**Background**
Builders of small assembly, dispensing and inspection machines need a ready-made, motor-driven linear module to fit into their own machines. They bolt it to a bed, put their tooling on its moving table and connect it to their cabinet.

**Goals**
- Stroke 450 mm, in level use only, with the tool face up.
- Payload 60 kg, its centre up to 50 mm above the tool face and 30 mm off the centre line.
- 500 mm/s with full load, reached in 0.1 s, in full-stroke moves back to back over two shifts.
- Thrust of 340 N continuous and 1,020 N for short peaks.
- Repeatability within ±0.02 mm.
- No metal damage if it runs into either end at full speed and load with the drive dead.
- Dust and small parts falling from above stay off the working parts.
- 24 V signals for home and both ends of travel.
- Greasing without unbolting the module.

**Constraints**
- 1,000 a year, at a middle price.
- At most 950 mm long, 150 mm wide and 80 mm high without mating plugs, and 9 kg.
- Flat bed, with nothing below the mounting face. Beds have two rows of six M5 threads, 87 mm apart at 100 mm pitch; some builders bolt from below instead.
- Tool plates have four M5 screws on 112 × 102 mm and two 5 mm dowels, 102 mm apart, midway between them.
- The cabinet holds a 200 V drive for a 200 W servo motor, and the emergency stop.
- Dry indoor air. The body must take a bonding wire. The machine builder guards moving parts from the sides.
- The maker has CNC milling and turning, grinding, sawing, sheet metal work and assembly. Regular suppliers provide castings, forgings, extrusions, mouldings, stampings, finishing and standard drive parts.

The designer's answer:

Heights count from the mounting face.

**1. What the load asks of the axis**
- Payload and carriage weigh about 61 kg. The turning screw and rotor add about 22 kg as felt at the carriage: (0.95 kg × 8² + 0.255 kg × 14²)/2 mm² × (2π/10 mm)². In all, 83 kg.
- 500 mm/s in 0.1 s is 5 m/s², so 83 × 5 = 415 N. A full stroke takes 1.0 s with 0.2 s of that force, so the mean effective force is 415 × √0.2 = 186 N.
- The guides' worst working case is 1,020 N through the load's centre, 83 mm above the screw: 85 Nm of pitch. The offset weight adds 18 Nm of roll.
- At full speed the axis holds ½ × 83 × 0.5² = 10.4 J.

**2. A 10 mm lead screw, driven directly**
- A belt on a 30 mm pulley gives 0.637/0.015 = 42 N from a 200 W motor. It needs a reducer, and its stretch works against the repeatability.
- A 16 mm ball screw with 10 mm lead gives 0.637 × 2π/0.010 × 0.85 = 340 N, and 1,020 N at 1.91 Nm. It runs at 3,000 rpm.
- A 5 mm lead would need 6,000 rpm. With a 13 mm root and 615 mm between bearings, the screw may turn at about 5,200 rpm, so that lead loses. A 20 mm lead gives only 170 N.

**3. Motor in line, because width is short**
- A 60 mm motor beside a 110 mm base makes 170 mm, over the limit. In line, the length is 8 + 630 + 15 + 69 + 125 = 847 mm.
- The screw axis lies at 31 mm, so the motor clears the bed by 1 mm.

**4. Two small rails with the screw between them**
- One 15 mm rail under the screw lifts screw and load, and takes the roll across its own width: 18/0.015 = 1.2 kN a side, against 18/0.065 = 0.28 kN for two rails 65 mm apart.
- Two 12 mm rails, 65 mm apart, let the screw lie in a trough. The tool face comes to 64 mm.
- Four long blocks, two on each rail, stand 60 mm apart. The worst carries 85/0.060/2 + 18/0.065/2 + 147 ≈ 1.0 kN, plus about 0.26 kN sideways. Blocks of this size are listed at about 5.9 kN static.
- Each rail lies against a 1.5 mm high edge, milled with its seat. The carriage has a shoulder for the front blocks only; the rear pair finds its place from its rail, so the two rails don't fight.

**5. A fixed roof, with the carriage reaching round it**
- A sealing strip through the carriage would also stop dust from the sides, but adds rollers and wear for something nobody asked for.
- A rigid cover leaves an 8 mm slot along each side. The carriage passes through with a neck 5 mm thick, 1.5 mm clear above and below.
- Two uprights carry the tool plate. At peak thrust, tipping, roll and weight together load the 120 mm long neck with up to about 19 N/mm: 19 × 4.6 mm/(5²/6 mm²) = 21 MPa, and even doubled at the 0.8 mm corner radii it stays below the fatigue strength of 6063-T6, about 70 MPa.
- A separate saddle bridges the cover. With tool plate, saddle, end plate and two cover screws off, the cover lifts out between the uprights, and bearings and stops stay in place.

**6. One end holds the screw, the other lets it grow**
- Two 7001 angular contact bearings, back to back in the motor plate, take thrust both ways. A retainer with four M3 at 0.8 Nm clamps their outer rings with about 4 × 0.8/(0.2 × 0.003) = 5.3 kN.
- A spacer and an M12 × 1 lock nut clamp the inner rings.
- The far 6000 bearing floats in a support block on the rail seats. The end plate therefore carries no screw load.
- The nut has 0.4 mm of play in its seat. It is tightened when both bearings hold the screw in line, with a 3 mm key through four holes in motor plate and retainer.

**7. Stopping 60 kg with a dead drive**
- The limit sensors trip 1 mm past the stroke, leaving 9 mm, of which their 1 ms delay uses 0.5 mm at full speed. Braking at 1,020 N over 8.5 mm takes out 8.7 J of 10.4 J, less 0.5 J for each millisecond the drive takes to react; the bumpers take the rest.
- With no braking, I estimate that a pair of polyurethane bumpers stops the load in 5.6 mm at 3.7 kN. Metal meets after 7 mm at the far end and 6.7 mm at the motor end.
- Each support block screw then sees about 1.85 × 19.5/12 = 3.0 kN. The motor plate's four base screws see 3.7 × 37/11.5 = 12 kN together, against an estimated 19 kN of preload.

**8. Cables, signals and earth**
- Three flat, sealed inductive sensors are screwed to the base's rear groove, and a flag on the carriage passes their outer faces. Slotted photoelectric sensors would open upward, where a fallen part could block a limit signal.
- A sensor rated 4 mm on steel is sure to 0.81 × 4 = 3.2 mm, and on stainless sheet to about 0.7 of that, 2.3 mm. The flag passes at 1 mm. Each sensor is slid along the groove until it trips at its place.
- The home sensor stands 60 mm before the limit at the motor end, which leaves room for its lead. The three leads end at one M8 socket near the motor plate. The far lead runs in the groove behind a snap-in strip.
- Motor power and encoder have sockets on the motor. No cable moves with the carriage.
- An M4 earth screw with a toothed washer cuts through the anodising of the motor plate.
- Anodising insulates, so a motor fault could leave the other pieces live and give someone a shock. The joint faces of the fixed pieces are therefore masked when they are anodised, which adds work at the finisher's.

**9. How each piece is made**
- Base, cover, carriage and saddle: extruded 6063-T6. A base milled from solid would start as 7.3 kg of bar, and 1,000 a year pays for dies. Only seats, contact faces, recesses, ends and holes are machined.
- Coupling housing: hollow 6061-T6 extrusion, with both pilot bores made in one set-up.
- End plate, support block, motor plate: 6061-T6, milled from plate.
- Retainer, spacer, lock nut: C45, turned and blackened; the spacer's faces are ground parallel.
- Flag and socket bracket: 2 mm stainless sheet, laser cut and bent. Lid: laser-cut acrylic.
- Bumpers: moulded TPU, 4,000 a year.
- Bought: motor, ball screw, rails and blocks, bearings, coupling, sensors, sockets, grease nipple, lead clips, groove strip and fasteners.

**10. Order of assembly**
1. Dowels, rails, and support block with its bumpers onto the base.
2. Blocks onto the rails, carriage onto the blocks; tighten the front pair, then the rear pair.
3. Screw and loose nut into the carriage.
4. Motor plate, already fitted with bearings, retainer and bumpers; then spacer, lock nut, far bearing and circlip.
5. Nut flange screws, tightened through the key holes; grease nipple.
6. Cover, then saddle.
7. Slot nuts, sensors, socket, leads and flag; end plate; earth screw.
8. Coupling housing, coupling and motor; tighten the clamps through the window and close the lid.

**11. Service**
- Grease the nut at the nipple on the carriage's rear side, and the rails through the slots.
- The blocks are greased at their outer end caps, with the cover off.
- Sensors, leads and socket change from outside.

**12. Check against the brief**
- Stroke 450 mm: met, with 10 mm more to the bumpers at each end.
- Payload and its offsets: met by calculation, about 1.3 kN of 5.9 kN on the worst block.
- 500 mm/s in 0.1 s: met by calculation, 415 N of 1,020 N; mean 186 N of 340 N. Wear over two shifts a day, about 26 km, is to be tested, once the life of blocks, screw and bearings is worked out from their dynamic ratings.
- Thrust 340 N and 1,020 N: not shown. The 85% screw efficiency is assumed, and drag of guides and bearings isn't deducted. Both must be worked out; a shortfall needs a larger motor, which the buyer must be asked about.
- Repeatability ±0.02 mm: to be tested. The only encoder is on the motor, so the screw's lead error stays in absolute position. The nut's axial play adds to the error and isn't specified yet; a preloaded nut must be ordered.
- End crash: to be tested. Only about 1 mm remains before metal meets, so travel with the softest TPU must be worked out, and the bumpers lengthened if it runs out. The load's centre lies 77 mm above the bumpers, so it tips the carriage with about 3,700 × 60/83 × 0.077 = 206 Nm, more than twice the working case; the worst block then carries about 2.0 kN, plus 0.7 kN sideways, of 5.9 kN.
- Falling dirt: met for screw and rails, which lie under the cover, and for the sensors, which are sealed and have no slot; missed beside the rails and on the support block. Seen from above, a 3.5 mm gap stays open along each side of the cover, and a 2 mm seam at its far end, so dust can settle there. This stays open: the cover must overlap the base's walls and the end plate, which also moves the uprights.
- Signals: met, by three 12–24 V sensors, passed at 1 mm of 2.3 mm.
- Greasing on the bed: met, though the blocks need tool plate and cover off.
- Size: met at 847 × 131 × 71 mm of 950 × 150 × 80, over socket bracket and motor connectors.
- Mass: met by estimate, 4.7 kg made + 3.6 kg bought = 8.3 kg of 9 kg.
- Bed: met, with twelve M5 from above (cover off) or twelve M6 from below.
- Tool pattern and 200 V drive: met (112 × 102 mm, dowels 102 mm apart; 200 W motor). Bonding wire: met at the motor plate only. Earth continuity from the motor plate to the other anodised pieces is to be tested; any that fails needs its own earth screw.
- Level use: met. There is no brake, so the axis must not be mounted upright.
- Dry indoor air: met with anodised aluminium, blackened or greased steel and stainless sheet.
- Price: not costed; quotes for 1,000 a year are needed before release.

design.py (build123d, millimetres) builds the pieces and their assembly, and ends with product, the parts list, where each made piece names the folder of its shop programs. Its other words: bodies: what moves as one, the first standing still; joins: how the copies of a body hold; joints: a tree, each at 0 in the pose drawn; flexible: thin and springy; stops: copies that meet at the end of a range; couples: gears, screws, belts and cables; cables: drawn only; order: each copy with the way it comes from, and how far; show: about six seconds of the product at work; stands: false if it is held, hung or bolted down; mounted: what a wall, door or bench holds; carries: the load of its use; yearly: how many are made in a year; spec: the ratings, loads, sizes and flows of such a product; drives: what moves each axis; tools: tool points with their payload; unit: two parts of one bought reducer or screw. Part 1 of 2:

FILE: design.py
"""Semi-enclosed ball screw linear module, 110 wide, 450 stroke, with an inline 200 W servo motor."""
import math

from build123d import *


# ---- Layout along the travel (x), from the far end to the motor
END_T, BASE_L, PLATE_T, HOUSING_L = 8, 630, 15, 69
PLATE_X = END_T + BASE_L
HOUSING_X = PLATE_X + PLATE_T
MOTOR_X = HOUSING_X + HOUSING_L
CARRIAGE_X, CARRIAGE_L = 435, 140
AXIS_Z = 31  # heights count from the base's underside, which the motor clears by 1
STROKE, OVERTRAVEL, LEAD = 450, 10, 10
LEAD_IN = 0.4  # chamfer at the mouths of bores and on spigots
MOUTH = 0.6  # by which a chamfer widens a small hole
PRESS, SLIP, SLOT_PLAY = 0.02, 0.02, 0.8  # dowel holes: under size, over size, and the free length of a slot
CLEAR = {3: 3.4, 4: 4.5, 5: 5.5}  # ISO 273 medium clearance holes
CBORE = {3: 6, 4: 8, 5: 9}  # counterbores for ISO 4762 heads
CSINK = {3: 6.8}  # countersinks for ISO 10642 heads
PITCH = {2.5: 0.45, 3: 0.5, 4: 0.7, 5: 0.8, 6: 1}

# ---- Base
BASE_W, BASE_H, BASE_WALL, SHOULDER_R = 110, 39, 6.5, 2.5
SOLE_H = 5  # the sole is bevelled at 45 degrees up to the side walls
FLOOR_T, FLOOR_HALF, TROUGH_HALF, BENCH_Z = 6, 18, 24.8, 16
SEAT_Z, EDGE_H = 18, 1.5  # rail seats and their reference edges
GROOVE_Z = 23
GROOVE = (3.4, 1.5, 5.8, 3.2)  # side T-slot for DIN 562 M3 nuts: mouth, lip, chamber width and depth
MOUNT_Y, MOUNT_PITCH, MOUNT_COUNT, MOUNT_SEAT_Z = 43.5, 100, 6, 10  # counterbored for M5 from above
SOLE_THREAD, SOLE_DRILL = 12, 14.5  # M6 for mounting from below
MOUNT_DOWEL_D, MOUNT_DOWEL_SPAN = 5, 400
CORNER_SCREW = (49.5, 12)
INNER_SCREW_Z = 12
END_THREAD, END_DRILL = 15, 18
END_DOWEL = (51.7, 32)
DOWEL_D, DOWEL_L, DOWEL_IN, DOWEL_OUT = 3, 10, 6, 5.5  # ISO 2338 pins, how deep they are pressed, depth of the mating hole

# ---- Guides: MGN12 rails with MGN12H blocks
RAIL_Y, RAIL_W, RAIL_H, RAIL_L, RAIL_PITCH, RAIL_HOLES = 32.5, 12, 8, 595, 25, 24
RAIL_UNDER_HEAD, RAIL_THREAD, RAIL_DRILL = 3.5, 7.5, 9.3
RACE_Z, RACE_H, RACE_DEPTH, GUIDE_PLAY = 5.6, 2.4, 1.2, 0.04
BLOCK_W, BLOCK_H, BLOCK_L, BLOCK_STEEL_L, BLOCK_LIFT = 27, 13, 45.4, 32.4, 3
BLOCK_HOLES, BLOCK_THREAD, BLOCK_PITCH = 20, 3.5, 60
OIL_HOLE_D, OIL_HOLE_Z, OIL_HOLE_L = 2, 10.3, 5
BLOCK_TOP = SEAT_Z + BLOCK_H

# ---- Cover
COVER_HALF, COVER_TOP, COVER_EAVE, COVER_LOW, COVER_T, COVER_R = 45, 55, 49.8, 47, 2, 3
PANEL_HALF, PANEL_CROWN, PANEL_STEP, PANEL_RAMP, SLOPE_CROWN = 24, 0.7, 0.6, 0.8, 0.5
PORT, PORT_D, PORT_BOSS_D, PORT_SLIT, PORT_THREAD = (34, 48.7), 2.5, 6.6, 1.4, 10  # screw ports
PORT_ROOT_R, PORT_SLIP, PORT_SLIP_L = 0.5, 2.8, 9
COVER_GAP = 2  # open seam at the pinned end
COVER_PIN_L, COVER_PIN_IN = 14, 5

# ---- Carriage: a keel and a deck under the cover, and two uprights whose tops are the tool strips
CARRIAGE_W, TOOL_Z, WING_Z, STRIP_EDGE = 112, 64, 40.5, 0.8
TOOL_Y, TOOL_PITCH, TOOL_DOWEL_D = 51, 56, 5
TOOL_THREAD, TOOL_DRILL, TOOL_DOWEL_DEPTH = 10, 12.6, 8.5
KEEL_HALF, KEEL_Z, HUMP_Z, KEEL_BORE = 18, 13, 50, 24
DECK_Z, SEAT_HALF, UPRIGHT_IN, UPRIGHT_R = 45.5, 46.3, 46.5, 0.8  # the cover lifts out between the uprights
PORT_WAY_W, PORT_WAY_Z = 9, 44.2
SHOULDER_H, FREE_SIDE = 4, 0.5
BLOCK_SCREW_Z = BLOCK_TOP + 5
FAR_RECESS, NEAR_RECESS = 14, 6  # the deck stands back from the uprights' ends and meets the bumpers
NUT_RECESS, NUT_NOTCH_W = 16, 51
NUT_FACE = CARRIAGE_L - NUT_RECESS
GREASE_BACK, GREASE_SLOPE, GREASE_PORT_L = 6, 9, 8  # drilled way from the rear upright to the nut's flange
NIPPLE_SPOT, NIPPLE_SUNK, NIPPLE_L, NIPPLE_THREAD = 7.2, 0.7, 4, 5.5

# ---- Saddle: the bridge over the cover, which slides in between the uprights
SADDLE_TOP, WEB_Z, RAMP_FOOT, RAMP_TOP, BAND_HALF, BAND_H = 63.6, 61, 43, 44.5, 12, 0.6
RIB_FROM, RIB_PITCH, RIB_COUNT, RIB_DEPTH = 24, 3, 4, 0.3
ARCH_Z, ARCH_EAVE = 57.8, 51.5
SADDLE_PLAY, TONGUE_L, TONGUE_T, TRACK_DEPTH, TRACK_PLAY = 0.5, 1.4, 1.6, 1.6, 0.3  # tongues and their tracks in the uprights
SADDLE_HALF = UPRIGHT_IN - SADDLE_PLAY / 2
SADDLE_SCREW_PITCH, SADDLE_SCREW_Z, SADDLE_THREAD, SADDLE_DRILL = 70, 58, 8, 10

# ---- Ball screw 1610 with a DIN 69051 flanged nut
SCREW_D, BALL_D, RACEWAY_X, RACEWAY_TURNS = 16, 3.2, 23, 61
NUT_D, NUT_BODY_L, NUT_FLANGE_D, NUT_FLATS, NUT_FLANGE_T, NUT_PCD = 28, 37, 48, 40, 10, 38
NUT_BORE_L, NUT_PLAY, NUT_THREAD, NUT_DRILL = 40, 0.4, 12, 15
GREASE_PORT_ANGLE, GREASE_PORT_D = 22.5, 3
FIXED = (12, 28, 8)  # 7001 angular contact bearing
LOOSE, LOOSE_GRIP = (10, 26, 8), 0.01  # 6000 deep groove bearing, on an m5 journal
SCREW_TIP_X, CLIP_LAND, CLIP_GROOVE, CLIP_D = 10.7, 1.2, 1.1, 9.6  # groove for a DIN 471 circlip
LOOSE_X = SCREW_TIP_X + CLIP_LAND + CLIP_GROOVE
FIXED_PROUD, RING_EDGE = 2, 0.3
FIXED_X = PLATE_X - FIXED_PROUD
SPACER_X, SPACER_L, SPACER_D, SPACER_PLAY, SPACER_EDGE = FIXED_X + 2 * FIXED[2], 7.5, 17, 0.04, 0.3
LOCK_X, LOCK_L, LOCK_D, LOCK_FLATS, LOCK_PITCH = SPACER_X + SPACER_L, 8, 22, 19, 1
LOCK_EDGE, LOCK_COLLAR, SET_SCREW_L, THREAD_RELIEF = 0.5, 4, 5, (10.5, 2)
STUB_X, STUB_D, STUB_L = LOCK_X + LOCK_L + 0.5, 10, 11

# ---- Support block: it stands on the rail seats, and carries the far bearing and bumpers
SUPPORT_GAP, SUPPORT_T, SUPPORT_WALL, SUPPORT_FOOT = 0.5, 16.5, 7.5, 6
SUPPORT_X = END_T + SUPPORT_GAP
SUPPORT_HALF, SUPPORT_WING_Z, SUPPORT_BOSS_HALF, SUPPORT_BOSS_RISE, SUPPORT_STEP_R = 45.5, 44, 22, 17.5, 5
SUPPORT_SCREW_X, SUPPORT_THREAD, SUPPORT_DRILL = 12, 12, 14.5
SUPPORT_DOWEL_D, SUPPORT_DOWEL_L, SUPPORT_DOWEL_IN, SUPPORT_DOWEL_OUT = 4, 12, 7, 6.5

# ---- End plate and motor plate
INNER_R, FOOT_R = 2.6, 1.5
END_CBORE = 4.4
PLATE_TOP, PLATE_R = 57, 5
PLATE_LOW, PLATE_CBORE, PORT_CBORE = 0.5, 9, 7
PILOT_D, PILOT_H, PILOT_PLAY, RING_SHOULDER_D = 33, 6, 0.03, 24
HOUSING_PCD = 41
KEY_HOLE_D = 4.4  # lets a 3 mm key through to each of the nut's flange screws
EARTH, EARTH_THREAD, EARTH_DRILL, EARTH_WASHER_T = (43, 26), 9, 11.5, 0.5
RETAINER_D, RETAINER_T, RETAINER_PLAY = 50, 6, 0.06
RETAINER_PCD, RETAINER_ANGLE, RETAINER_THREAD, RETAINER_DRILL = 41, 25, 8, 10
RETAINER_GAP = 0.5  # stays open when both bearings are 0.12 narrow
RETAINER_X = PLATE_X - RETAINER_GAP - RETAINER_T

# ---- Bumpers: a pair stops 60 kg from 500 mm/s (10 J) in 5.6 mm, at 3.7 kN; metal would meet after 7 at the far end and 6.7 at the near one
BUMPER = (35.5, 37.5)
BUMPER_L, BUMPER_W, BUMPER_H, BUMPER_DRAFT, BUMPER_CORE_D, BUMPER_FLOOR = 20, 12, 16, 1, 4.2, 4
STEM_PITCH, STEM_L, STEM_HOLE, STEM_SOCKET, STEM_GRIP, STEM_BARB = 8, 4, 4, 4.5, 0.2, 0.6

# ---- Coupling housing and lid
HOUSING_W, HOUSING_H, HOUSING_R = 62, 58, 4
HOUSING_WALL, ROOM_D = 8, 49
WINDOW = (44, 30, 4)
LID, LID_T, LID_SCREWS = (54, 50, 3), 2, (44, 39)
LID_SUNK, LID_PLAY = 1, 0.3
LID_THREAD, LID_DRILL = 7, 9

# ---- Servo motor: 60 flange, 50 pilot, M5 on a 70 circle, shaft 14 x 30
MOTOR_W, MOTOR_PILOT, MOTOR_PILOT_H, MOTOR_PCD, SHAFT_D, SHAFT_L = 60, 50, 3, 70, 14, 30
MOTOR_THREAD, MOTOR_DRILL = 8.5, 11
FLANGE_T, FRAME_L, BRACKET_T, REAR_L, CAP_L = 9, 60, 8, 42, 6
BRACKET_X = FLANGE_T + FRAME_L
REAR_X = BRACKET_X + BRACKET_T
CAP_X = REAR_X + REAR_L
FLANGE_R, FLAT_HALF, NOTCH_R, SEAM = 5, 19.5, 4.5, 0.6
POWER_PLUG = (30, 39, 36, 10)  # start, length, width, height
POWER_SCREWS, ENCODER_SCREWS, PLUG_SCREW_Y, PLUG_THREAD = (38, 6), (84, 4), 13, 5  # place and seat height
POWER_WAIST = (52, 3, 1.2)  # place, width, depth
ENCODER_PLUG = (69, 44, 36, 7)
ENCODER_RAMPS = ((20, 4), (10, 4.5))  # length and fall at its front and back
FLUTE_Y, FLUTE_W, FLUTE_DEPTH, FLUTE_START = 26.3, 2, 0.8, 8  # along the ledges of the corner notches
CAP_TAB = (9, 3.5, 1)  # length, width, thickness
FLANGE_SCREW_Y, SHIELD_SCREW_Z, SHIELD_THREAD = -17, 26, 5.5
STATOR_D, STATOR_BORE, STACK_X, STACK_L, SLOTS, COIL_END = 54, 29, 23, 32, 12, 7
SLOT_FIRST, SLOT_MOUTH = 180 / SLOTS, 2  # angle of the first slot, and the gap between two tooth tips
ROTOR_D, MAGNET_T, POLES = 28, 2.5, 10
FRONT = (15, 35, 11)
BACK = (12, 28, 8)
DISC_X, BOARD_X, BOARD_D = 92, 97, 44
POWER_WAY_X, ENCODER_WAY_X, WAY_D = 59, 102, 6

# ---- Jaw coupling 30 x 35
COUPLING_X, COUPLING_D, COUPLING_L, HUB_L, JAW_GAP, SPIDER_BORE = STUB_X, 30, 35, 11, 1.5, 10
CLAMP_Y, CLAMP_SEAT, SLIT = 10.7, 3, 1

# ---- Sensors, flag and socket on the rear side
SHEET_T, SHEET_R, SHEET_CORNER = 2, 2, 2
LIMIT_PAST, HOME_BEFORE = 1, 60  # the limits trip this far beyond the stroke, which leaves 9 to react and brake
SENSOR_BODY, SENSOR_FRONT, SENSOR_HOLE, SENSOR_SEAT = (28, 7, 12), 6, 13, 2.5  # size; from the sensing centre to the far end and to the screw; under its head
FLAG_W, FLAG_TOP, FLAG_JOG_Z, FLAG_LOW, FLAG_OFFSET, FLAG_ANGLE = 30, 62, 45, 17, 7, 45  # it passes the sensors' faces at 1
FLAG_SCREW_Z, FLAG_HOLES, FLAG_THREAD, FLAG_DRILL = 57, 20, 6, 8
BRACKET_FACE_X, BRACKET_L, BRACKET_W, BRACKET_HOLES = 632, 33, 16, (-27, -10)
SOCKET_Y, SOCKET_Z, SOCKET_D, SOCKET_HOLE, SOCKET_BACK = 12, 19, 8, 8.2, 16
LEAD_D = 2.7
P_CLIP_W, P_CLIP_T, P_CLIP_DROP, P_CLIP_OFF = 7, 1, 6.5, 50
STRIP_HEAD, STRIP_LEG, STRIP_BARB, STRIP_OFF = (5, 0.6), (0.6, 2.2), 0.35, 50

# ---- Travel from the place as drawn to the bumpers, which lie OVERTRAVEL beyond each end of the stroke
TO_FAR = SUPPORT_X + SUPPORT_WALL + BUMPER_H - FAR_RECESS - CARRIAGE_X
TO_NEAR = PLATE_X - BUMPER_H + NEAR_RECESS - CARRIAGE_L - CARRIAGE_X
FLAG_X = CARRIAGE_X + CARRIAGE_L / 2
FAR_LIMIT_X = FLAG_X + TO_FAR + OVERTRAVEL - LIMIT_PAST - FLAG_W / 2
NEAR_LIMIT_X = FLAG_X + TO_NEAR - OVERTRAVEL + LIMIT_PAST + FLAG_W / 2
SENSOR_X = (FAR_LIMIT_X, NEAR_LIMIT_X - HOME_BEFORE, NEAR_LIMIT_X)  # far limit, home, near limit
P_CLIP_X = (SENSOR_X[0] + P_CLIP_OFF, SENSOR_X[1] - P_CLIP_OFF)
STRIP_X = (P_CLIP_X[0] + STRIP_OFF, P_CLIP_X[1] - STRIP_OFF)

SIDES = (-1, 1)
UP = (Align.CENTER, Align.CENTER, Align.MIN)
DOWN = (Align.CENTER, Align.CENTER, Align.MAX)


# ---- Patterns
def pair(y, z):
    return [(side * y, z) for side in SIDES]


def row(pitch, count, middle=0):
    return [middle + pitch * (i - (count - 1) / 2) for i in range(count)]


def on_circle(diameter, angle, z=0):
    return diameter / 2 * math.cos(math.radians(angle)), z + diameter / 2 * math.sin(math.radians(angle))


def circle_of(diameter, first, z=0):
    """Four places on a circle about (0, z)."""
    return [on_circle(diameter, first + 90 * i, z) for i in range(4)]


def retainer_screws(z=0):
    return [on_circle(RETAINER_PCD, half + side * RETAINER_ANGLE, z) for half in (0, 180) for side in SIDES]


RAIL_SCREWS = [(x, side * RAIL_Y) for side in SIDES for x in row(RAIL_PITCH, RAIL_HOLES, BASE_L / 2)]
MOUNT_HOLES = [(x, side * MOUNT_Y) for side in SIDES for x in row(MOUNT_PITCH, MOUNT_COUNT, BASE_L / 2)]
MOUNT_DOWELS = [(x, 0) for x in row(MOUNT_DOWEL_SPAN, 2, BASE_L / 2)]
SOLE_HOLES = [(x, side * RAIL_Y) for side in SIDES for x in row(MOUNT_PITCH, MOUNT_COUNT, BASE_L / 2)]
SUPPORT_SCREWS = [(SUPPORT_SCREW_X, side * RAIL_Y) for side in SIDES]
SUPPORT_DOWELS = [(SUPPORT_WALL / 2, side * RAIL_Y) for side in SIDES]
STEMS = [(u, z) for y, z in pair(*BUMPER) for u in row(STEM_PITCH, 2, y)]
INNER_SCREWS = pair(RAIL_Y, INNER_SCREW_Z)
BLOCKS = [(x, side * RAIL_Y) for side in SIDES for x in row(BLOCK_PITCH, 2, CARRIAGE_L / 2)]
BLOCK_PATTERN = [(x, y) for y in row(BLOCK_HOLES, 2) for x in row(BLOCK_HOLES, 2)]
BLOCK_SCREWS = [(x + dx, y + dy) for x, y in BLOCKS for dx, dy in BLOCK_PATTERN]
SADDLE_SCREWS = row(SADDLE_SCREW_PITCH, 2, CARRIAGE_L / 2)
TOOL_DOWELS = [(CARRIAGE_L / 2, side * TOOL_Y) for side in SIDES]
TOOL_HOLES = [(x, side * TOOL_Y) for side in SIDES for x in row(2 * TOOL_PITCH, 2, CARRIAGE_L / 2)]
FLAG_SCREWS = row(FLAG_HOLES, 2, CARRIAGE_L / 2)
LID_HOLES = [(x, y) for y in row(LID_SCREWS[1], 2) for x in row(LID_SCREWS[0], 2)]
SENSOR_SCREWS = [x + SENSOR_HOLE for x in SENSOR_X]
BRACKET_SCREWS = [BRACKET_FACE_X + x for x in BRACKET_HOLES]
GREASE_PORT = on_circle(NUT_PCD, GREASE_PORT_ANGLE, AXIS_Z)
NIPPLE_SEAT = Location((NUT_FACE - GREASE_BACK, UPRIGHT_IN, (WING_Z + DECK_Z) / 2), (GREASE_SLOPE - 90, 0, 0)) * Location(
    (0, 0, (CARRIAGE_W / 2 - UPRIGHT_IN) / math.cos(math.radians(GREASE_SLOPE)) - NIPPLE_SUNK))
GREASE_WAY_L = round((NIPPLE_SEAT.position.Y - GREASE_PORT[0]) / math.cos(math.radians(GREASE_SLOPE)))


# ---- Sketch and feature helpers
def outline(corners):
    """A polygon from corners (u, v) or (u, v, radius)."""
    with BuildSketch() as shape:
        with BuildLine():
            Polyline(*[c[:2] for c in corners], close=True)
        make_face()
        for u, v, radius in (c for c in corners if len(c) == 3):
            fillet(shape.vertices().sort_by_distance((u, v, 0))[0], radius)
    return shape.sketch


def both_halves(corners):
    return corners + [(-c[0], *c[1:]) for c in reversed(corners)]


def turned(profile, axis=Axis.Z):
    """A body of revolution from (radius, place along the axis)."""
    with BuildPart() as body:
        section = Plane.XZ * outline(profile) if axis == Axis.Z else outline([(c[1], c[0], *c[2:]) for c in profile])
        revolve(section, axis)
    return body.part


def hole(d, depth, mouth=0, cone=None):
    """A hole down from z = 0. mouth: the diameter of its 90 degree chamfer; cone: the diameter of the drill whose point ends it."""
    top = [(mouth / 2, 0), (d / 2, (d - mouth) / 2)] if mouth else [(d / 2, 0)]
    return turned([(0, 0), *top, (d / 2, -depth), (0, -depth - 0.18 * (cone or 0))])


def tapped(size, thread, drilled=None):
    """A tapped hole down from z = 0, blind if drilled is given."""
    core = size - PITCH[size]
    if not drilled:
        return hole(size, thread)
    return turned([(0, 0), (size / 2, 0), (size / 2, -thread), (core / 2, -thread), (core / 2, -drilled), (0, -drilled - 0.18 * core)])


def pressed_hole(d, depth):
    return hole(d - PRESS, depth + 0.5, d + MOUTH, d)


def dowel_slot(d, depth):
    """Frees the second dowel of a pair along y."""
    with BuildPart() as slot:
        with BuildSketch():
            SlotCenterToCenter(SLOT_PLAY, d + SLIP, 90)
        extrude(amount=-depth)
    return slot.part


def facing(x, way, y=0, z=0):
    """A place across the travel whose z points along +x (way = 1) or -x (way = -1)."""
    return Location((x, y, z), (0, 90 * way, 0))


def across(x, way, places):
    return [facing(x, way, y, z) for y, z in places]


def flat(z, places, way=1):
    return [Location((x, y, z), (0 if way > 0 else 180, 0, 0)) for x, y in places]


def rear(y, z, places):
    """Places on the rear side whose z points along +y."""
    return [Location((x, y, z), (-90, 0, 0)) for x in places]


# ---- Sections
def base_section(stock=0):
    """stock: what the extrusion leaves on the underside and the rail seats."""
    half, wall, edge, pad = BASE_W / 2, BASE_W / 2 - BASE_WALL, RAIL_Y - RAIL_W / 2, RAIL_Y + RAIL_W / 2 - 0.3
    mouth, lip, width, depth = GROOVE
    groove = [(-mouth / 2, 0), (-mouth / 2, lip), (-width / 2, lip), (-width / 2, lip + depth)]
    groove += [(-u, v) for u, v in reversed(groove)]
    return outline(both_halves([
        (half - SOLE_H - stock, -stock), (half, SOLE_H), *[(half - v, GROOVE_Z + u) for u, v in groove], (half, BASE_H, SHOULDER_R),
        (wall, BASE_H, 1), (wall, BENCH_Z), (pad, BENCH_Z), (pad, SEAT_Z + stock), (edge + stock, SEAT_Z + stock),
        (edge + stock, SEAT_Z + EDGE_H), (TROUGH_HALF, SEAT_Z + EDGE_H), (TROUGH_HALF, FLOOR_T + TROUGH_HALF - FLOOR_HALF, 3), (FLOOR_HALF, FLOOR_T, 3)]))


def roof(low, inset=0, panel=True):
    """The cover's crowned contour, filled down to z = low."""
    top, half = COVER_TOP - inset, COVER_HALF - inset
    crease = (PANEL_HALF, top - PANEL_CROWN)
    foot = (PANEL_HALF + PANEL_RAMP, top - PANEL_CROWN - PANEL_STEP) if panel else crease
    eave = (half, COVER_EAVE - inset * 0.8)
    with BuildSketch() as shape:
        with BuildLine():
            ThreePointArc((-crease[0], crease[1]), (0, top), crease)
            for side in SIDES:
                if panel:
                    Line((side * crease[0], crease[1]), (side * foot[0], foot[1]))
                SagittaArc((side * foot[0], foot[1]), (side * eave[0], eave[1]), side * SLOPE_CROWN)
            Polyline(eave, (half, low), (-half, low), (-half, eave[1]))
        make_face()
        fillet([shape.vertices().sort_by_distance((side * half, eave[1], 0))[0] for side in SIDES], COVER_R - inset)
    return shape.sketch


def cover_section():
    with BuildSketch() as shape:
        add(roof(COVER_LOW))
        add(roof(COVER_LOW - 1, inset=COVER_T, panel=False), mode=Mode.SUBTRACT)
        with Locations(*pair(*PORT)):
            Circle(PORT_BOSS_D / 2)
            Rectangle(PORT_BOSS_D, PORT_BOSS_D, align=(Align.CENTER, Align.MIN))
            Circle(PORT_D / 2, mode=Mode.SUBTRACT)
            Rectangle(PORT_SLIT, PORT_BOSS_D, align=(Align.CENTER, Align.MAX), mode=Mode.SUBTRACT)
        add(roof(0), mode=Mode.INTERSECT)
        roots = [(y + side * PORT_BOSS_D / 2, z + COVER_T, 0) for y, z in pair(*PORT) for side in SIDES]
        fillet([shape.vertices().sort_by_distance(root)[0] for root in roots], PORT_ROOT_R)
    return shape.sketch


def end_plate_outline():
    """The base's walls below, the cover's contour above."""
    with BuildSketch() as shape:
        add(outline(both_halves([(BASE_W / 2, SOLE_H, FOOT_R), (BASE_W / 2, BASE_H, SHOULDER_R)])))
        add(roof(BASE_H))
        fillet([shape.vertices().sort_by_distance((side * COVER_HALF, BASE_H, 0))[0] for side in SIDES], INNER_R)
    return shape.sketch


def motor_plate_outline():
    half = BASE_W / 2
    return outline(both_halves([(half - SOLE_H + PLATE_LOW, PLATE_LOW), (half, SOLE_H), (half, BASE_H, SHOULDER_R),
                                (COVER_HALF, BASE_H, INNER_R), (COVER_HALF, PLATE_TOP, PLATE_R)]))


def support_outline():
    """A boss between two wings, arched over the reference edges."""
    toe, heel, arch = RAIL_Y - RAIL_W / 2 + 1, RAIL_Y + RAIL_W / 2 + 2, SEAT_Z + EDGE_H + 2
    low, high = AXIS_Z - SUPPORT_BOSS_RISE, AXIS_Z + SUPPORT_BOSS_RISE
    return outline(both_halves([
        (LOOSE[1] / 2 - 2, low, 5), (SUPPORT_BOSS_HALF - 2, arch, 3), (toe, arch, 3), (toe, SEAT_Z), (heel, SEAT_Z), (SUPPORT_HALF, AXIS_Z, 5),
        (SUPPORT_HALF, SUPPORT_WING_Z, 5), (SUPPORT_BOSS_HALF - 3, SUPPORT_WING_Z, 3), (LOOSE[1] / 2, high, 5)]))


def carriage_section(stock=0):
    """stock: what the extrusion leaves on the block seats, their shoulders, the tool strips and the saddle's seats."""
    shoulder, way_in, way_out = RAIL_Y - BLOCK_W / 2 + stock, PORT[0] - PORT_WAY_W / 2, PORT[0] + PORT_WAY_W / 2
    half, top = CARRIAGE_W / 2, TOOL_Z + stock
    track, track_low, track_high = UPRIGHT_IN + TRACK_DEPTH, ARCH_EAVE - TRACK_PLAY, ARCH_EAVE + TONGUE_T + TRACK_PLAY
    with BuildSketch() as shape:
        add(outline(both_halves([
            (KEEL_HALF, KEEL_Z, 3), (KEEL_HALF, BLOCK_TOP - SHOULDER_H - 1), (shoulder, BLOCK_TOP - SHOULDER_H), (shoulder, BLOCK_TOP - stock),
            (SEAT_HALF, BLOCK_TOP - stock), (SEAT_HALF, WING_Z, UPRIGHT_R), (half, WING_Z), (half, TOOL_Z - STRIP_EDGE), (half - STRIP_EDGE - stock, top),
            (UPRIGHT_IN - stock, top), (UPRIGHT_IN - stock, track_high), (track, track_high), (track, track_low), (UPRIGHT_IN, track_low),
            (UPRIGHT_IN, DECK_Z, UPRIGHT_R), (way_out, DECK_Z), (way_out - 1, PORT_WAY_Z), (way_in + 1, PORT_WAY_Z), (way_in, DECK_Z),
            (KEEL_HALF, DECK_Z), (KEEL_HALF, HUMP_Z, 3)])))
        with Locations((0, AXIS_Z)):
            Circle(KEEL_BORE / 2, mode=Mode.SUBTRACT)
    return shape.sketch


def saddle_section():
    tip, tongue_top = SADDLE_HALF + TONGUE_L, ARCH_EAVE + TONGUE_T
    ribs = [(RIB_FROM + i * RIB_PITCH / 2, WEB_Z - RIB_DEPTH * (i % 2)) for i in range(2 * RIB_COUNT, -1, -1)]
    return outline(both_halves([
        (PANEL_HALF, ARCH_Z, 40), (COVER_HALF, ARCH_EAVE), (tip, ARCH_EAVE, 0.5), (tip, tongue_top, 0.5), (SADDLE_HALF, tongue_top), (SADDLE_HALF, SADDLE_TOP),
        (RAMP_TOP, SADDLE_TOP), (RAMP_FOOT, WEB_Z), *ribs, (BAND_HALF + BAND_H, WEB_Z), (BAND_HALF, WEB_Z + BAND_H)]))


def flatted(diameter, flats):
    with BuildSketch() as shape:
        Circle(diameter / 2)
        Rectangle(diameter + 2, flats, mode=Mode.INTERSECT)
    return shape.sketch


def motor_section():
    """A square with its corners notched for the mounting screws."""
    half = MOTOR_W / 2
    quarter = [(half, FLAT_HALF, 1.5), (FLAT_HALF, FLAT_HALF, NOTCH_R), (FLAT_HALF, half, 1.5)]
    return outline(both_halves([(u, -v, r) for u, v, r in reversed(quarter)] + quarter))


# ---- Made pieces
def make_base():
    with BuildPart() as base:
        extrude(Plane.YZ * base_section(), BASE_L, dir=(1, 0, 0))
        with Locations(*flat(SEAT_Z, RAIL_SCREWS)):
            add(tapped(3, RAIL_THREAD, RAIL_DRILL), mode=Mode.SUBTRACT)
        with Locations(*flat(BENCH_Z, MOUNT_HOLES)):
            CounterBoreHole(CLEAR[5] / 2, CBORE[5] / 2, BENCH_Z - MOUNT_SEAT_Z, BENCH_Z)
        with Locations(*flat(0, MOUNT_DOWELS, -1)):
            add(hole(MOUNT_DOWEL_D, FLOOR_T, MOUNT_DOWEL_D + 2 * LEAD_IN), mode=Mode.SUBTRACT)
        with Locations(*flat(0, SOLE_HOLES, -1)):
            add(tapped(6, SOLE_THREAD, SOLE_DRILL), mode=Mode.SUBTRACT)
        with Locations(*flat(SEAT_Z, [(SUPPORT_GAP + x, y) for x, y in SUPPORT_SCREWS])):
            add(tapped(5, SUPPORT_THREAD, SUPPORT_DRILL), mode=Mode.SUBTRACT)
        with Locations(*flat(SEAT_Z, [(SUPPORT_GAP + x, y) for x, y in SUPPORT_DOWELS])):
            add(pressed_hole(SUPPORT_DOWEL_D, SUPPORT_DOWEL_IN), mode=Mode.SUBTRACT)
        with Locations(*across(0, -1, pair(*CORNER_SCREW)), *across(BASE_L, 1, pair(*CORNER_SCREW))):
            add(tapped(4, END_THREAD, END_DRILL), mode=Mode.SUBTRACT)
        with Locations(*across(BASE_L, 1, INNER_SCREWS)):
            add(tapped(5, END_THREAD, END_DRILL), mode=Mode.SUBTRACT)
        with Locations(*across(0, -1, pair(*END_DOWEL)), *across(BASE_L, 1, pair(*END_DOWEL))):
            add(pressed_hole(DOWEL_D, DOWEL_IN), mode=Mode.SUBTRACT)
    return base.part


def make_cover():
    with BuildPart() as cover:
        extrude(Plane.YZ * cover_section(), BASE_L - COVER_GAP, dir=(1, 0, 0))
        with Locations(*across(BASE_L - COVER_GAP, 1, pair(*PORT))):
            add(tapped(3, PORT_THREAD), mode=Mode.SUBTRACT)
        with Locations(*across(0, -1, pair(*PORT))):  # sliding fit on the pins
            add(hole(PORT_SLIP, PORT_SLIP_L, PORT_SLIP + MOUTH), mode=Mode.SUBTRACT)
    return cover.part


def make_end_plate():
    with BuildPart() as plate:
        extrude(Plane.YZ * end_plate_outline(), END_T, dir=(1, 0, 0))
        with Locations(*across(0, -1, pair(*CORNER_SCREW))):
            CounterBoreHole(CLEAR[4] / 2, CBORE[4] / 2, END_CBORE, END_T)
        with Locations(*across(END_T, 1, pair(*END_DOWEL))):
            add(hole(DOWEL_D + SLIP, DOWEL_OUT, DOWEL_D + MOUTH, DOWEL_D), mode=Mode.SUBTRACT)
        with Locations(facing(END_T, 1, *END_DOWEL)):
            add(dowel_slot(DOWEL_D, DOWEL_OUT), mode=Mode.SUBTRACT)
        with Locations(*across(END_T, 1, pair(*PORT))):
            add(pressed_hole(PORT_D, COVER_PIN_IN), mode=Mode.SUBTRACT)
    return plate.part


def make_support_block():
    foot_top = SEAT_Z + SUPPORT_FOOT
    with BuildPart() as block:
        extrude(Plane.YZ * support_outline(), SUPPORT_T, dir=(1, 0, 0))
        with BuildSketch(Plane.YZ.offset(SUPPORT_WALL)):  # steps for the bumpers and the screws' heads
            with Locations(*pair(SUPPORT_BOSS_HALF + SUPPORT_HALF / 2, foot_top + SUPPORT_HALF / 2)):
                RectangleRounded(SUPPORT_HALF, SUPPORT_HALF, SUPPORT_STEP_R)
        extrude(amount=SUPPORT_T, mode=Mode.SUBTRACT)
        with Locations(facing(0, -1, 0, AXIS_Z), facing(SUPPORT_T, 1, 0, AXIS_Z)):  # H7 seat in which the 6000 bearing floats
            add(hole(LOOSE[1], SUPPORT_T, LOOSE[1] + 2 * LEAD_IN), mode=Mode.SUBTRACT)
        with Locations(*across(SUPPORT_WALL, 1, STEMS)):
            add(hole(STEM_HOLE, STEM_SOCKET, STEM_HOLE + MOUTH, STEM_HOLE), mode=Mode.SUBTRACT)
        with Locations(*flat(foot_top, SUPPORT_SCREWS)):
            add(hole(CLEAR[5], SUPPORT_FOOT), mode=Mode.SUBTRACT)
        with Locations(*flat(SEAT_Z, SUPPORT_DOWELS, -1)):
            add(hole(SUPPORT_DOWEL_D + SLIP, SUPPORT_DOWEL_OUT, SUPPORT_DOWEL_D + MOUTH, SUPPORT_DOWEL_D), mode=Mode.SUBTRACT)
        with Locations(*flat(SEAT_Z, SUPPORT_DOWELS[1:], -1)):
            add(dowel_slot(SUPPORT_DOWEL_D, SUPPORT_DOWEL_OUT), mode=Mode.SUBTRACT)
    return block.part


def make_motor_plate():
    pilot, top = (PILOT_D - PILOT_PLAY) / 2, PLATE_T + PILOT_H
    with BuildPart() as plate:
        extrude(Plane.YZ * motor_plate_outline(), PLATE_T, dir=(1, 0, 0))
        with Locations(facing(0, 1, 0, AXIS_Z)):  # pilot for the housing
            add(turned([(0, PLATE_T), (pilot, PLATE_T), (pilot, top - LEAD_IN), (pilot - LEAD_IN, top), (0, top)]))
        with Locations(facing(0, -1, 0, AXIS_Z)):  # H7 seat of the 7001 pair, ending within the plate on a shoulder 7 thick
            add(hole(FIXED[1], 2 * FIXED[2] - FIXED_PROUD, FIXED[1] + 2 * LEAD_IN), mode=Mode.SUBTRACT)
            add(hole(RING_SHOULDER_D, top), mode=Mode.SUBTRACT)
        with Locations(*across(0, -1, circle_of(HOUSING_PCD, 0, AXIS_Z))):
            add(tapped(4, PLATE_T), mode=Mode.SUBTRACT)
        with Locations(*across(0, -1, retainer_screws(AXIS_Z))):
            add(tapped(3, RETAINER_THREAD, RETAINER_DRILL), mode=Mode.SUBTRACT)
        with Locations(*across(0, -1, circle_of(NUT_PCD, 45, AXIS_Z))):  # key holes, which the housing closes
            add(hole(KEY_HOLE_D, PLATE_T), mode=Mode.SUBTRACT)
        with Locations(*across(0, -1, STEMS)):
            add(hole(STEM_HOLE, STEM_SOCKET, STEM_HOLE + MOUTH, STEM_HOLE), mode=Mode.SUBTRACT)
        with Locations(*across(PLATE_T, 1, pair(*CORNER_SCREW))):
            CounterBoreHole(CLEAR[4] / 2, CBORE[4] / 2, PLATE_CBORE, PLATE_T)
        with Locations(*across(PLATE_T, 1, INNER_SCREWS)):
            CounterBoreHole(CLEAR[5] / 2, CBORE[5] / 2, PLATE_CBORE, PLATE_T)
        with Locations(*across(PLATE_T, 1, pair(*PORT))):
            CounterBoreHole(CLEAR[3] / 2, CBORE[3] / 2, PORT_CBORE, PLATE_T)
        with Locations(*across(0, -1, pair(*END_DOWEL))):
            add(hole(DOWEL_D + SLIP, DOWEL_OUT, DOWEL_D + MOUTH, DOWEL_D), mode=Mode.SUBTRACT)
        with Locations(facing(0, -1, *END_DOWEL)):
            add(dowel_slot(DOWEL_D, DOWEL_OUT), mode=Mode.SUBTRACT)
        with Locations(*across(PLATE_T, 1, [EARTH])):
            add(tapped(4, EARTH_THREAD, EARTH_DRILL), mode=Mode.SUBTRACT)
    return plate.part


def make_coupling_housing():
    with BuildPart() as housing:
        with BuildSketch(Plane.YZ):
            RectangleRounded(HOUSING_W, HOUSING_H, HOUSING_R)
        extrude(amount=HOUSING_L)
        with Locations(facing(HOUSING_L, 1)):  # H7 seat for the motor's pilot and the coupling's room
            add(hole(MOTOR_PILOT, MOTOR_PILOT_H + 1, MOTOR_PILOT + 2 * LEAD_IN), mode=Mode.SUBTRACT)
            add(hole(ROOM_D, HOUSING_L - HOUSING_WALL), mode=Mode.SUBTRACT)
        with Locations(facing(0, -1)):
            add(hole(PILOT_D, HOUSING_WALL, PILOT_D + 2 * LEAD_IN), mode=Mode.SUBTRACT)
        with Locations(*across(0, -1, circle_of(HOUSING_PCD, 0))):
            add(hole(CLEAR[4], HOUSING_WALL), mode=Mode.SUBTRACT)
        with Locations(*across(HOUSING_L, 1, circle_of(MOTOR_PCD, 45))):
            add(tapped(5, MOTOR_THREAD, MOTOR_DRILL), mode=Mode.SUBTRACT)
        top = Plane((HOUSING_L / 2, 0, HOUSING_H / 2))
        with BuildSketch(top):
            RectangleRounded(*WINDOW)
        extrude(amount=-HOUSING_H / 2, mode=Mode.SUBTRACT)
        with BuildSketch(top):
            RectangleRounded(LID[0] + 2 * LID_PLAY, LID[1] + 2 * LID_PLAY, LID[2] + LID_PLAY)
        extrude(amount=-LID_SUNK, mode=Mode.SUBTRACT)
        with Locations(*flat(HOUSING_H / 2 - LID_SUNK, [(HOUSING_L / 2 + x, y) for x, y in LID_HOLES])):
            add(tapped(3, LID_THREAD, LID_DRILL), mode=Mode.SUBTRACT)
    return housing.part


def make_lid():
    with BuildPart() as lid:
        with BuildSketch():
            RectangleRounded(*LID)
            with Locations(*LID_HOLES):
                Circle(CLEAR[3] / 2, mode=Mode.SUBTRACT)
        extrude(amount=LID_T)
    return lid.part


def make_carriage():
    side = CARRIAGE_W / 2
    with BuildPart() as carriage:
        extrude(Plane.YZ * carriage_section(), CARRIAGE_L, dir=(1, 0, 0))
        with Locations((0, RAIL_Y - BLOCK_W / 2 - FREE_SIDE, BLOCK_TOP)):  # the rear blocks take their place from their rail
            Box(CARRIAGE_L, 2 * FREE_SIDE, 2 * SHOULDER_H, align=(Align.MIN, Align.MIN, Align.MAX), mode=Mode.SUBTRACT)
        for end, depth, width in ((0, FAR_RECESS, 2 * UPRIGHT_IN), (CARRIAGE_L, NEAR_RECESS, 2 * UPRIGHT_IN), (CARRIAGE_L, NUT_RECESS, NUT_NOTCH_W)):
            with Locations((end, 0, 0)):
                Box(2 * depth, width, TOOL_Z, align=UP, mode=Mode.SUBTRACT)
        with Locations(facing(NUT_FACE, 1, 0, AXIS_Z)):  # the screw, in its bearings, centres the nut in this seat
            add(hole(NUT_D + NUT_PLAY, NUT_BORE_L, NUT_D + NUT_PLAY + 2 * LEAD_IN), mode=Mode.SUBTRACT)
        with Locations(*across(NUT_FACE, 1, circle_of(NUT_PCD, 45, AXIS_Z))):
            add(tapped(5, NUT_THREAD, NUT_DRILL), mode=Mode.SUBTRACT)
        with Locations(facing(NUT_FACE, 1, *GREASE_PORT)):  # meets the port in the nut's flange
            add(hole(GREASE_PORT_D, GREASE_PORT_L, cone=GREASE_PORT_D), mode=Mode.SUBTRACT)
        with Locations(NIPPLE_SEAT):
            Cylinder(NIPPLE_SPOT / 2, 3 * NIPPLE_SUNK, align=UP, mode=Mode.SUBTRACT)
            add(tapped(4, NIPPLE_THREAD, GREASE_WAY_L), mode=Mode.SUBTRACT)
        with Locations(*flat(DECK_Z, BLOCK_SCREWS)):
            CounterBoreHole(CLEAR[3] / 2, CBORE[3] / 2, DECK_Z - BLOCK_SCREW_Z, DECK_Z - BLOCK_TOP)
        with Locations(*flat(TOOL_Z, TOOL_HOLES)):
            add(tapped(5, TOOL_THREAD, TOOL_DRILL), mode=Mode.SUBTRACT)
            add(hole(5, 1, 5 + 2 * LEAD_IN), mode=Mode.SUBTRACT)
        with Locations(*flat(TOOL_Z, TOOL_DOWELS)):  # H7 for the tool's ISO 2338 dowels
            add(hole(TOOL_DOWEL_D, TOOL_DOWEL_DEPTH, TOOL_DOWEL_D + 3 * LEAD_IN, TOOL_DOWEL_D), mode=Mode.SUBTRACT)
        with Locations(*rear(side, SADDLE_SCREW_Z, SADDLE_SCREWS)):
            add(hole(CLEAR[3], side - UPRIGHT_IN, CSINK[3]), mode=Mode.SUBTRACT)
        with Locations(*rear(side, FLAG_SCREW_Z, FLAG_SCREWS)):
            add(tapped(3, FLAG_THREAD, FLAG_DRILL), mode=Mode.SUBTRACT)
    return carriage.part


def make_saddle():
    with BuildPart() as saddle:
        extrude(Plane.YZ * saddle_section(), CARRIAGE_L, dir=(1, 0, 0))
        with Locations(*rear(SADDLE_HALF, SADDLE_SCREW_Z, SADDLE_SCREWS)):  # two screws draw it against the rear upright
            add(tapped(3, SADDLE_THREAD, SADDLE_DRILL), mode=Mode.SUBTRACT)
    return saddle.part


def make_bearing_retainer():
    seat = FIXED[1] + RETAINER_PLAY
    with BuildPart() as retainer:
        extrude(flatted(RETAINER_D, NUT_FLATS), RETAINER_T)
        with Locations((0, 0, RETAINER_T)):  # it centres on the bearing's outer ring
            add(hole(seat, FIXED_PROUD - RETAINER_GAP, seat + 2 * RING_EDGE), mode=Mode.SUBTRACT)
            add(hole(RING_SHOULDER_D, RETAINER_T), mode=Mode.SUBTRACT)
        with Locations(*flat(0, retainer_screws(), -1)):
            add(hole(CLEAR[3], RETAINER_T, CSINK[3]), mode=Mode.SUBTRACT)
        with Locations(*flat(0, circle_of(NUT_PCD, 45), -1)):
            add(hole(KEY_HOLE_D, RETAINER_T), mode=Mode.SUBTRACT)
    return retainer.part


def make_spacer():
    with BuildPart() as spacer:
        Cylinder(SPACER_D / 2, SPACER_L, align=UP)
        Cylinder((FIXED[0] + SPACER_PLAY) / 2, SPACER_L, align=UP, mode=Mode.SUBTRACT)
        chamfer(spacer.edges().filter_by(GeomType.CIRCLE), SPACER_EDGE)
    return spacer.part


def make_lock_nut():  # M12 x 1
    with BuildPart() as nut:
        Cylinder(LOCK_D / 2, LOCK_L, align=UP)
        chamfer(nut.edges().filter_by(GeomType.CIRCLE), LOCK_EDGE)
        with Locations(*[(0, side * (LOCK_FLATS + LOCK_D) / 2, LOCK_COLLAR) for side in SIDES]):
            Box(LOCK_D, LOCK_D, LOCK_L, align=UP, mode=Mode.SUBTRACT)
        Cylinder(FIXED[0] / 2, LOCK_L, align=UP, mode=Mode.SUBTRACT)
        with Locations(facing(-LOCK_D / 2, -1, 0, LOCK_L / 2)):
            add(tapped(4, LOCK_D / 2), mode=Mode.SUBTRACT)
    return nut.part


def make_bumper():  # 90 Shore A
    stem, barb = (STEM_HOLE + STEM_GRIP) / 2, (STEM_HOLE + STEM_BARB) / 2
    core, lean = BUMPER_CORE_D / 2, (BUMPER_H - BUMPER_FLOOR) * math.tan(math.radians(BUMPER_DRAFT))
    with BuildPart() as bumper:
        with BuildSketch():
            SlotOverall(BUMPER_L, BUMPER_W, 90)
        extrude(amount=BUMPER_H, taper=BUMPER_DRAFT)
        fillet(bumper.faces().sort_by(Axis.Z)[-1].edges(), 1)
        with Locations(*[(0, y) for y in row(STEM_PITCH, 2)]):
            add(turned([(0, -STEM_L), (stem - 0.5, -STEM_L), (barb, 1.5 - STEM_L), (stem - 0.05, 1.8 - STEM_L), (stem, 0), (0, 0)]))
            add(turned([(0, BUMPER_FLOOR), (core - lean, BUMPER_FLOOR, 1), (core, BUMPER_H), (0, BUMPER_H)]), mode=Mode.SUBTRACT)
    return bumper.part


def make_sensor_flag():
    out, bend = FLAG_OFFSET + SHEET_T, SHEET_R + SHEET_T
    knee, mitre = FLAG_JOG_Z - FLAG_OFFSET / math.tan(math.radians(FLAG_ANGLE)), SHEET_T * math.tan(math.radians(FLAG_ANGLE / 2))
    with BuildPart() as flag:
        section = outline([(0, FLAG_TOP), (0, FLAG_JOG_Z, bend), (FLAG_OFFSET, knee, SHEET_R), (FLAG_OFFSET, FLAG_LOW),
                           (out, FLAG_LOW), (out, knee + mitre, bend), (SHEET_T, FLAG_JOG_Z + mitre, SHEET_R), (SHEET_T, FLAG_TOP)])
        extrude(Plane.YZ * section, FLAG_W / 2, both=True)
        fillet([e for e in flag.edges().filter_by(Axis.Y) if not FLAG_LOW + 1 < e.center().Z < FLAG_TOP - 1], SHEET_CORNER)
        with Locations(*rear(SHEET_T, FLAG_SCREW_Z, row(FLAG_HOLES, 2))):
            add(hole(CLEAR[3], SHEET_T), mode=Mode.SUBTRACT)
    return flag.part


def make_socket_bracket():
    with BuildPart() as bracket:
        section = outline([(-BRACKET_L, 0), (0, 0, SHEET_R + SHEET_T), (0, SOCKET_Y), (-SHEET_T, SOCKET_Y), (-SHEET_T, SHEET_T, SHEET_R), (-BRACKET_L, SHEET_T)])
        extrude(section, BRACKET_W / 2, both=True)
        fillet(bracket.edges().filter_by(Axis.Y).group_by(Axis.X)[0], SHEET_CORNER)
        with Locations(facing(0, 1, SOCKET_Y)):
            Cylinder(BRACKET_W / 2, SHEET_T, align=DOWN)
            add(hole(SOCKET_HOLE, SHEET_T), mode=Mode.SUBTRACT)
        with Locations(*rear(SHEET_T, GROOVE_Z - SOCKET_Z, BRACKET_HOLES)):
            add(hole(CLEAR[3], SHEET_T), mode=Mode.SUBTRACT)
    return bracket.part


# ---- Bought pieces: guides and screw
def rail_section(play=0):
    half = RAIL_W / 2 + play
    return outline(both_halves([(half - 0.4, 0), (half, 0.4), (half, RACE_Z - RACE_H / 2 + play), (half - RACE_DEPTH, RACE_Z - 0.3 + play),
                                (half - RACE_DEPTH, RACE_Z + 0.3 - play), (half, RACE_Z + RACE_H / 2 - play), (half, RAIL_H + play)]))


def make_rail():
    with BuildPart() as rail:
        extrude(Plane.YZ * rail_section(), RAIL_L / 2, both=True)
        with Locations(*[(x, 0, RAIL_H) for x in row(RAIL_PITCH, RAIL_HOLES)]):
            CounterBoreHole(1.75, CBORE[3] / 2, RAIL_H - RAIL_UNDER_HEAD, RAIL_H)
    return rail.part


def make_guide_block():
    with BuildPart() as block:
        with Locations((0, 0, BLOCK_LIFT)):
            Box(BLOCK_STEEL_L, BLOCK_W, BLOCK_H - BLOCK_LIFT, align=UP)
            chamfer(block.edges().filter_by(Axis.X), 0.4)
            Box(BLOCK_L, BLOCK_W - 1, BLOCK_H - BLOCK_LIFT - 0.5, align=UP)  # ball returns and wipers
        extrude(Plane.YZ * rail_section(GUIDE_PLAY), BLOCK_L, both=True, mode=Mode.SUBTRACT)
        with Locations(*flat(BLOCK_H, BLOCK_PATTERN)):
            add(tapped(3, BLOCK_THREAD), mode=Mode.SUBTRACT)
        with Locations(*[facing(way * BLOCK_L / 2, way, 0, OIL_HOLE_Z) for way in SIDES]):  # a grease hole in each end cap, for a syringe
            add(hole(OIL_HOLE_D, OIL_HOLE_L), mode=Mode.SUBTRACT)
        with Locations(*flat(OIL_HOLE_Z, [(x, 0) for x in row(BLOCK_L - 2 * OIL_HOLE_L + OIL_HOLE_D, 2)])):
            add(hole(OIL_HOLE_D / 2, OIL_HOLE_Z - RAIL_H), mode=Mode.SUBTRACT)
    return block.part


def raceway_turn():
    """One lead of the screw, with its right-handed ball groove."""
    pitch_r = SCREW_D / 2 + 0.1
    with BuildSketch(Plane.XZ) as ball:
        with Locations((pitch_r, 0)):
            Circle(BALL_D / 2)
    groove = sweep(ball.sketch, Helix(LEAD, LEAD, pitch_r), is_frenet=True)
    with BuildPart() as turn:
        Cylinder(SCREW_D / 2, LEAD, align=UP)
        for z in (-LEAD, 0, LEAD):
            add(groove.moved(Location((0, 0, z))), mode=Mode.SUBTRACT)
    return turn.solid()


def make_ball_screw():
    r, far, near, stub, shoulder = SCREW_D / 2, (LOOSE[0] + LOOSE_GRIP) / 2, FIXED[0] / 2, STUB_D / 2, LOOSE_X + LOOSE[2]
    end = RACEWAY_X + RACEWAY_TURNS * LEAD
    far_end = turned([(0, SCREW_TIP_X), (far - LEAD_IN, SCREW_TIP_X), (far, SCREW_TIP_X + LEAD_IN), (far, LOOSE_X - CLIP_GROOVE),
                      (CLIP_D / 2, LOOSE_X - CLIP_GROOVE), (CLIP_D / 2, LOOSE_X), (far, LOOSE_X), (far, shoulder), (r - 1, shoulder),
                      (r, shoulder + 1), (r, RACEWAY_X), (0, RACEWAY_X)], Axis.X)
    drive_end = turned([(0, end), (r, end), (r, FIXED_X), (near, FIXED_X), (near, LOCK_X - THREAD_RELIEF[1]), (THREAD_RELIEF[0] / 2, LOCK_X - THREAD_RELIEF[1]),
                        (THREAD_RELIEF[0] / 2, LOCK_X - 0.7), (near, LOCK_X), (near, STUB_X - 0.6), (near - 0.6, STUB_X), (stub, STUB_X),
                        (stub, STUB_X + STUB_L - 0.5), (stub - 0.5, STUB_X + STUB_L), (0, STUB_X + STUB_L)], Axis.X)
    turn = raceway_turn()
    with BuildPart() as screw:
        add([far_end, *[turn.moved(facing(RACEWAY_X + i * LEAD, 1)) for i in range(RACEWAY_TURNS)], drive_end], clean=False)
    return screw.part


def make_ball_nut():
    with BuildPart() as nut:
        extrude(Plane.YZ * flatted(NUT_FLANGE_D, NUT_FLATS), NUT_FLANGE_T, dir=(1, 0, 0))
        body = (NUT_D - 0.02) / 2
        add(turned([(0, 0), (body, 0), (body, 0.6 - NUT_BODY_L), (body - 0.6, -NUT_BODY_L), (0, -NUT_BODY_L)], Axis.X))
        with Locations(facing(NUT_FLANGE_T, 1)):
            add(hole(SCREW_D + 0.1, NUT_FLANGE_T + NUT_BODY_L), mode=Mode.SUBTRACT)
        with Locations(*across(NUT_FLANGE_T, 1, circle_of(NUT_PCD, 45) + pair(NUT_PCD / 2, 0))):  # four of the six holes are used
            add(hole(CLEAR[5], NUT_FLANGE_T), mode=Mode.SUBTRACT)
        with Locations(facing(0, -1, *on_circle(NUT_PCD, GREASE_PORT_ANGLE))):  # grease port in the flange's seating face
            add(hole(GREASE_PORT_D, (NUT_FLANGE_T + GREASE_PORT_D) / 2), mode=Mode.SUBTRACT)
        with Locations(Location((NUT_FLANGE_T / 2, 0, 0), (GREASE_PORT_ANGLE - 90, 0, 0))):
            Cylinder(1, NUT_PCD / 2, align=UP, mode=Mode.SUBTRACT)
    return nut.part

def make_grease_nipple():  # M4 x 0.7, on the carriage's rear side
    with BuildPart() as nipple:
        add(turned([(0.6, -NIPPLE_L), (2, -NIPPLE_L), (2, 3), (1.6, 3.6), (1.6, 4.2), (2.3, 5.4, 1), (1.3, 7), (0.6, 7)]))
        with BuildSketch():
            RegularPolygon(3, 6, major_radius=False)
            Circle(2, mode=Mode.SUBTRACT)
        extrude(amount=3)
    return nipple.part


def make_inner_ring(bore, outside, width):
    with BuildPart() as ring:
        Cylinder((bore + 0.32 * (outside - bore)) / 2, width, align=UP)
        Cylinder(bore / 2, width, align=UP, mode=Mode.SUBTRACT)
    return ring.part


def make_outer_ring(bore, outside, width):
    inner, shield = (bore + 0.32 * (outside - bore)) / 2 + 0.05, (outside - 0.32 * (outside - bore)) / 2
    with BuildPart() as ring:
        add(turned([(outside / 2, 0, RING_EDGE), (outside / 2, width, RING_EDGE), (shield, width), (shield, width - 0.3), (inner, width - 0.3), (inner, 0.3), (shield, 0.3), (shield, 0)]))
    return ring.part


def make_circlip():  # DIN 471 10 x 1
    with BuildPart() as clip:
        with BuildSketch():
            with Locations((0, -0.3)):
                Circle(CLIP_D / 2 + 1.5)
            with Locations(*pair(1.9, 6.3)):
                Circle(1.5)
                Circle(0.75, mode=Mode.SUBTRACT)
            Circle(CLIP_D / 2, mode=Mode.SUBTRACT)
            Rectangle(1, 9, align=(Align.CENTER, Align.MIN), mode=Mode.SUBTRACT)
        extrude(amount=1)
    return clip.part


# ---- Bought pieces: coupling
def sectors(first, count, angle, inner):
    with BuildSketch() as shape:
        reach = COUPLING_D * math.tan(math.radians(angle / 2))
        with PolarLocations(0, count, first):
            Polygon((0.01, 0), (COUPLING_D, -reach), (COUPLING_D, reach), align=None)
        Circle(COUPLING_D / 2, mode=Mode.INTERSECT)
        Circle(inner, mode=Mode.SUBTRACT)
    return shape.sketch


def make_coupling_hub(bore, way):  # way: the direction in which its jaws point
    with BuildPart() as hub:
        with Locations(facing(0, way)):
            Cylinder(COUPLING_D / 2, HUB_L, align=UP)
            Cylinder(bore / 2, HUB_L, align=UP, mode=Mode.SUBTRACT)
        extrude(Plane.YZ.offset(way * HUB_L) * sectors(30 * way, 3, 36, 8.5), COUPLING_L - 2 * HUB_L - JAW_GAP, dir=(way, 0, 0))
        with Locations((way * HUB_L / 2, -COUPLING_D / 4, 0)):
            Box(HUB_L, COUPLING_D / 2, SLIT, mode=Mode.SUBTRACT)
        with Locations((way * HUB_L / 2, -CLAMP_Y, CLAMP_SEAT)):
            Cylinder(3.7, COUPLING_D / 2, align=UP, mode=Mode.SUBTRACT)
            add(hole(4.3, CLAMP_SEAT), mode=Mode.SUBTRACT)
            add(tapped(4, COUPLING_D / 2), mode=Mode.SUBTRACT)
    return hub.part


def make_coupling_spider():
    gap = COUPLING_L - 2 * HUB_L
    with BuildPart() as spider:
        with BuildSketch(Plane.YZ):
            Circle(8.4)
            Circle(SPIDER_BORE / 2, mode=Mode.SUBTRACT)
        extrude(amount=gap / 2 - JAW_GAP, both=True)
        extrude(Plane.YZ * sectors(0, 6, 24, 8), gap / 2, both=True)
    return spider.part


# ---- Bought pieces: the servo motor, from its flange face along +x
def motor_shell(start, length):
    with BuildPart() as shell:
        extrude(Plane.YZ.offset(start) * motor_section(), length, dir=(1, 0, 0))
        ends = shell.faces().filter_by(Axis.X)
        chamfer(ends.edges(), SEAM)
    return shell.part


def motor_flutes(start, end):
    with BuildPart() as flutes:
        with BuildSketch(Plane.YZ.offset(start)):
            with GridLocations(2 * FLUTE_Y, 2 * FLAT_HALF, 2, 2):
                Rectangle(FLUTE_W, 2 * FLUTE_DEPTH)
        extrude(amount=end - start)
    return flutes.part


def plug_screws(x, height=0):
    return flat(MOTOR_W / 2 + height, [(x, side * PLUG_SCREW_Y) for side in SIDES])


def make_motor_flange():
    with BuildPart() as flange:
        with BuildSketch(Plane.YZ):
            RectangleRounded(MOTOR_W, MOTOR_W, FLANGE_R)
            with Locations(*circle_of(MOTOR_PCD, 45)):
                Circle(CLEAR[5] / 2, mode=Mode.SUBTRACT)
        extrude(amount=FLANGE_T)
        pilot = (MOTOR_PILOT - 0.02) / 2
        add(turned([(0, 0), (pilot, 0), (pilot, 0.5 - MOTOR_PILOT_H), (pilot - 0.5, -MOTOR_PILOT_H), (0, -MOTOR_PILOT_H)], Axis.X))
        with Locations(facing(FLANGE_T, 1)):
            add(hole(FRONT[1], FRONT[2]), mode=Mode.SUBTRACT)
            add(hole(FRONT[0] + 8, FLANGE_T + MOTOR_PILOT_H), mode=Mode.SUBTRACT)
        with Locations((FLANGE_T / 2, FLANGE_SCREW_Y, MOTOR_W / 2)):
            add(tapped(3, 7), mode=Mode.SUBTRACT)
    return flange.part


def make_motor_frame():
    with BuildPart() as frame:
        add(motor_shell(FLANGE_T, FRAME_L))
        add(motor_flutes(FLANGE_T + FLUTE_START, BRACKET_X), mode=Mode.SUBTRACT)
        with Locations(facing(BRACKET_X, 1)):
            add(hole(STATOR_D, FRAME_L), mode=Mode.SUBTRACT)
        with Locations((POWER_WAY_X, 0, MOTOR_W / 2)):
            add(hole(WAY_D, 6), mode=Mode.SUBTRACT)
        with Locations(*plug_screws(POWER_SCREWS[0])):
            add(tapped(3, PLUG_THREAD), mode=Mode.SUBTRACT)
    return frame.part


def stator_slots():
    with BuildSketch() as shape:
        with PolarLocations(0, SLOTS, SLOT_FIRST):
            Polygon((STATOR_BORE / 2 + 1.5, -2.2), (STATOR_D / 2 - 3.5, -4), (STATOR_D / 2 - 3.5, 4), (STATOR_BORE / 2 + 1.5, 2.2), align=None)
    return shape.sketch


def make_motor_stator():
    with BuildPart() as stator:
        with BuildSketch(Plane.YZ.offset(STACK_X)):
            Circle(STATOR_D / 2)
            Circle(STATOR_BORE / 2, mode=Mode.SUBTRACT)
            add(stator_slots(), mode=Mode.SUBTRACT)
            with PolarLocations(0, SLOTS, SLOT_FIRST):  # each slot opens to the bore
                Rectangle((STATOR_BORE + STATOR_D) / 4, SLOT_MOUTH, align=(Align.MIN, Align.CENTER), mode=Mode.SUBTRACT)
        extrude(amount=STACK_L)
    return stator.part


def make_motor_winding():
    inner, outer = STATOR_BORE / 2 + 1, STATOR_D / 2 - 2.5
    with BuildPart() as winding:
        extrude(Plane.YZ.offset(STACK_X) * stator_slots(), STACK_L, dir=(1, 0, 0))
        for root, tip in ((STACK_X, STACK_X - COIL_END), (STACK_X + STACK_L, STACK_X + STACK_L + COIL_END)):
            add(turned([(inner, root), (outer, root), (outer, tip, 2), (inner, tip, 2)], Axis.X))
    return winding.part
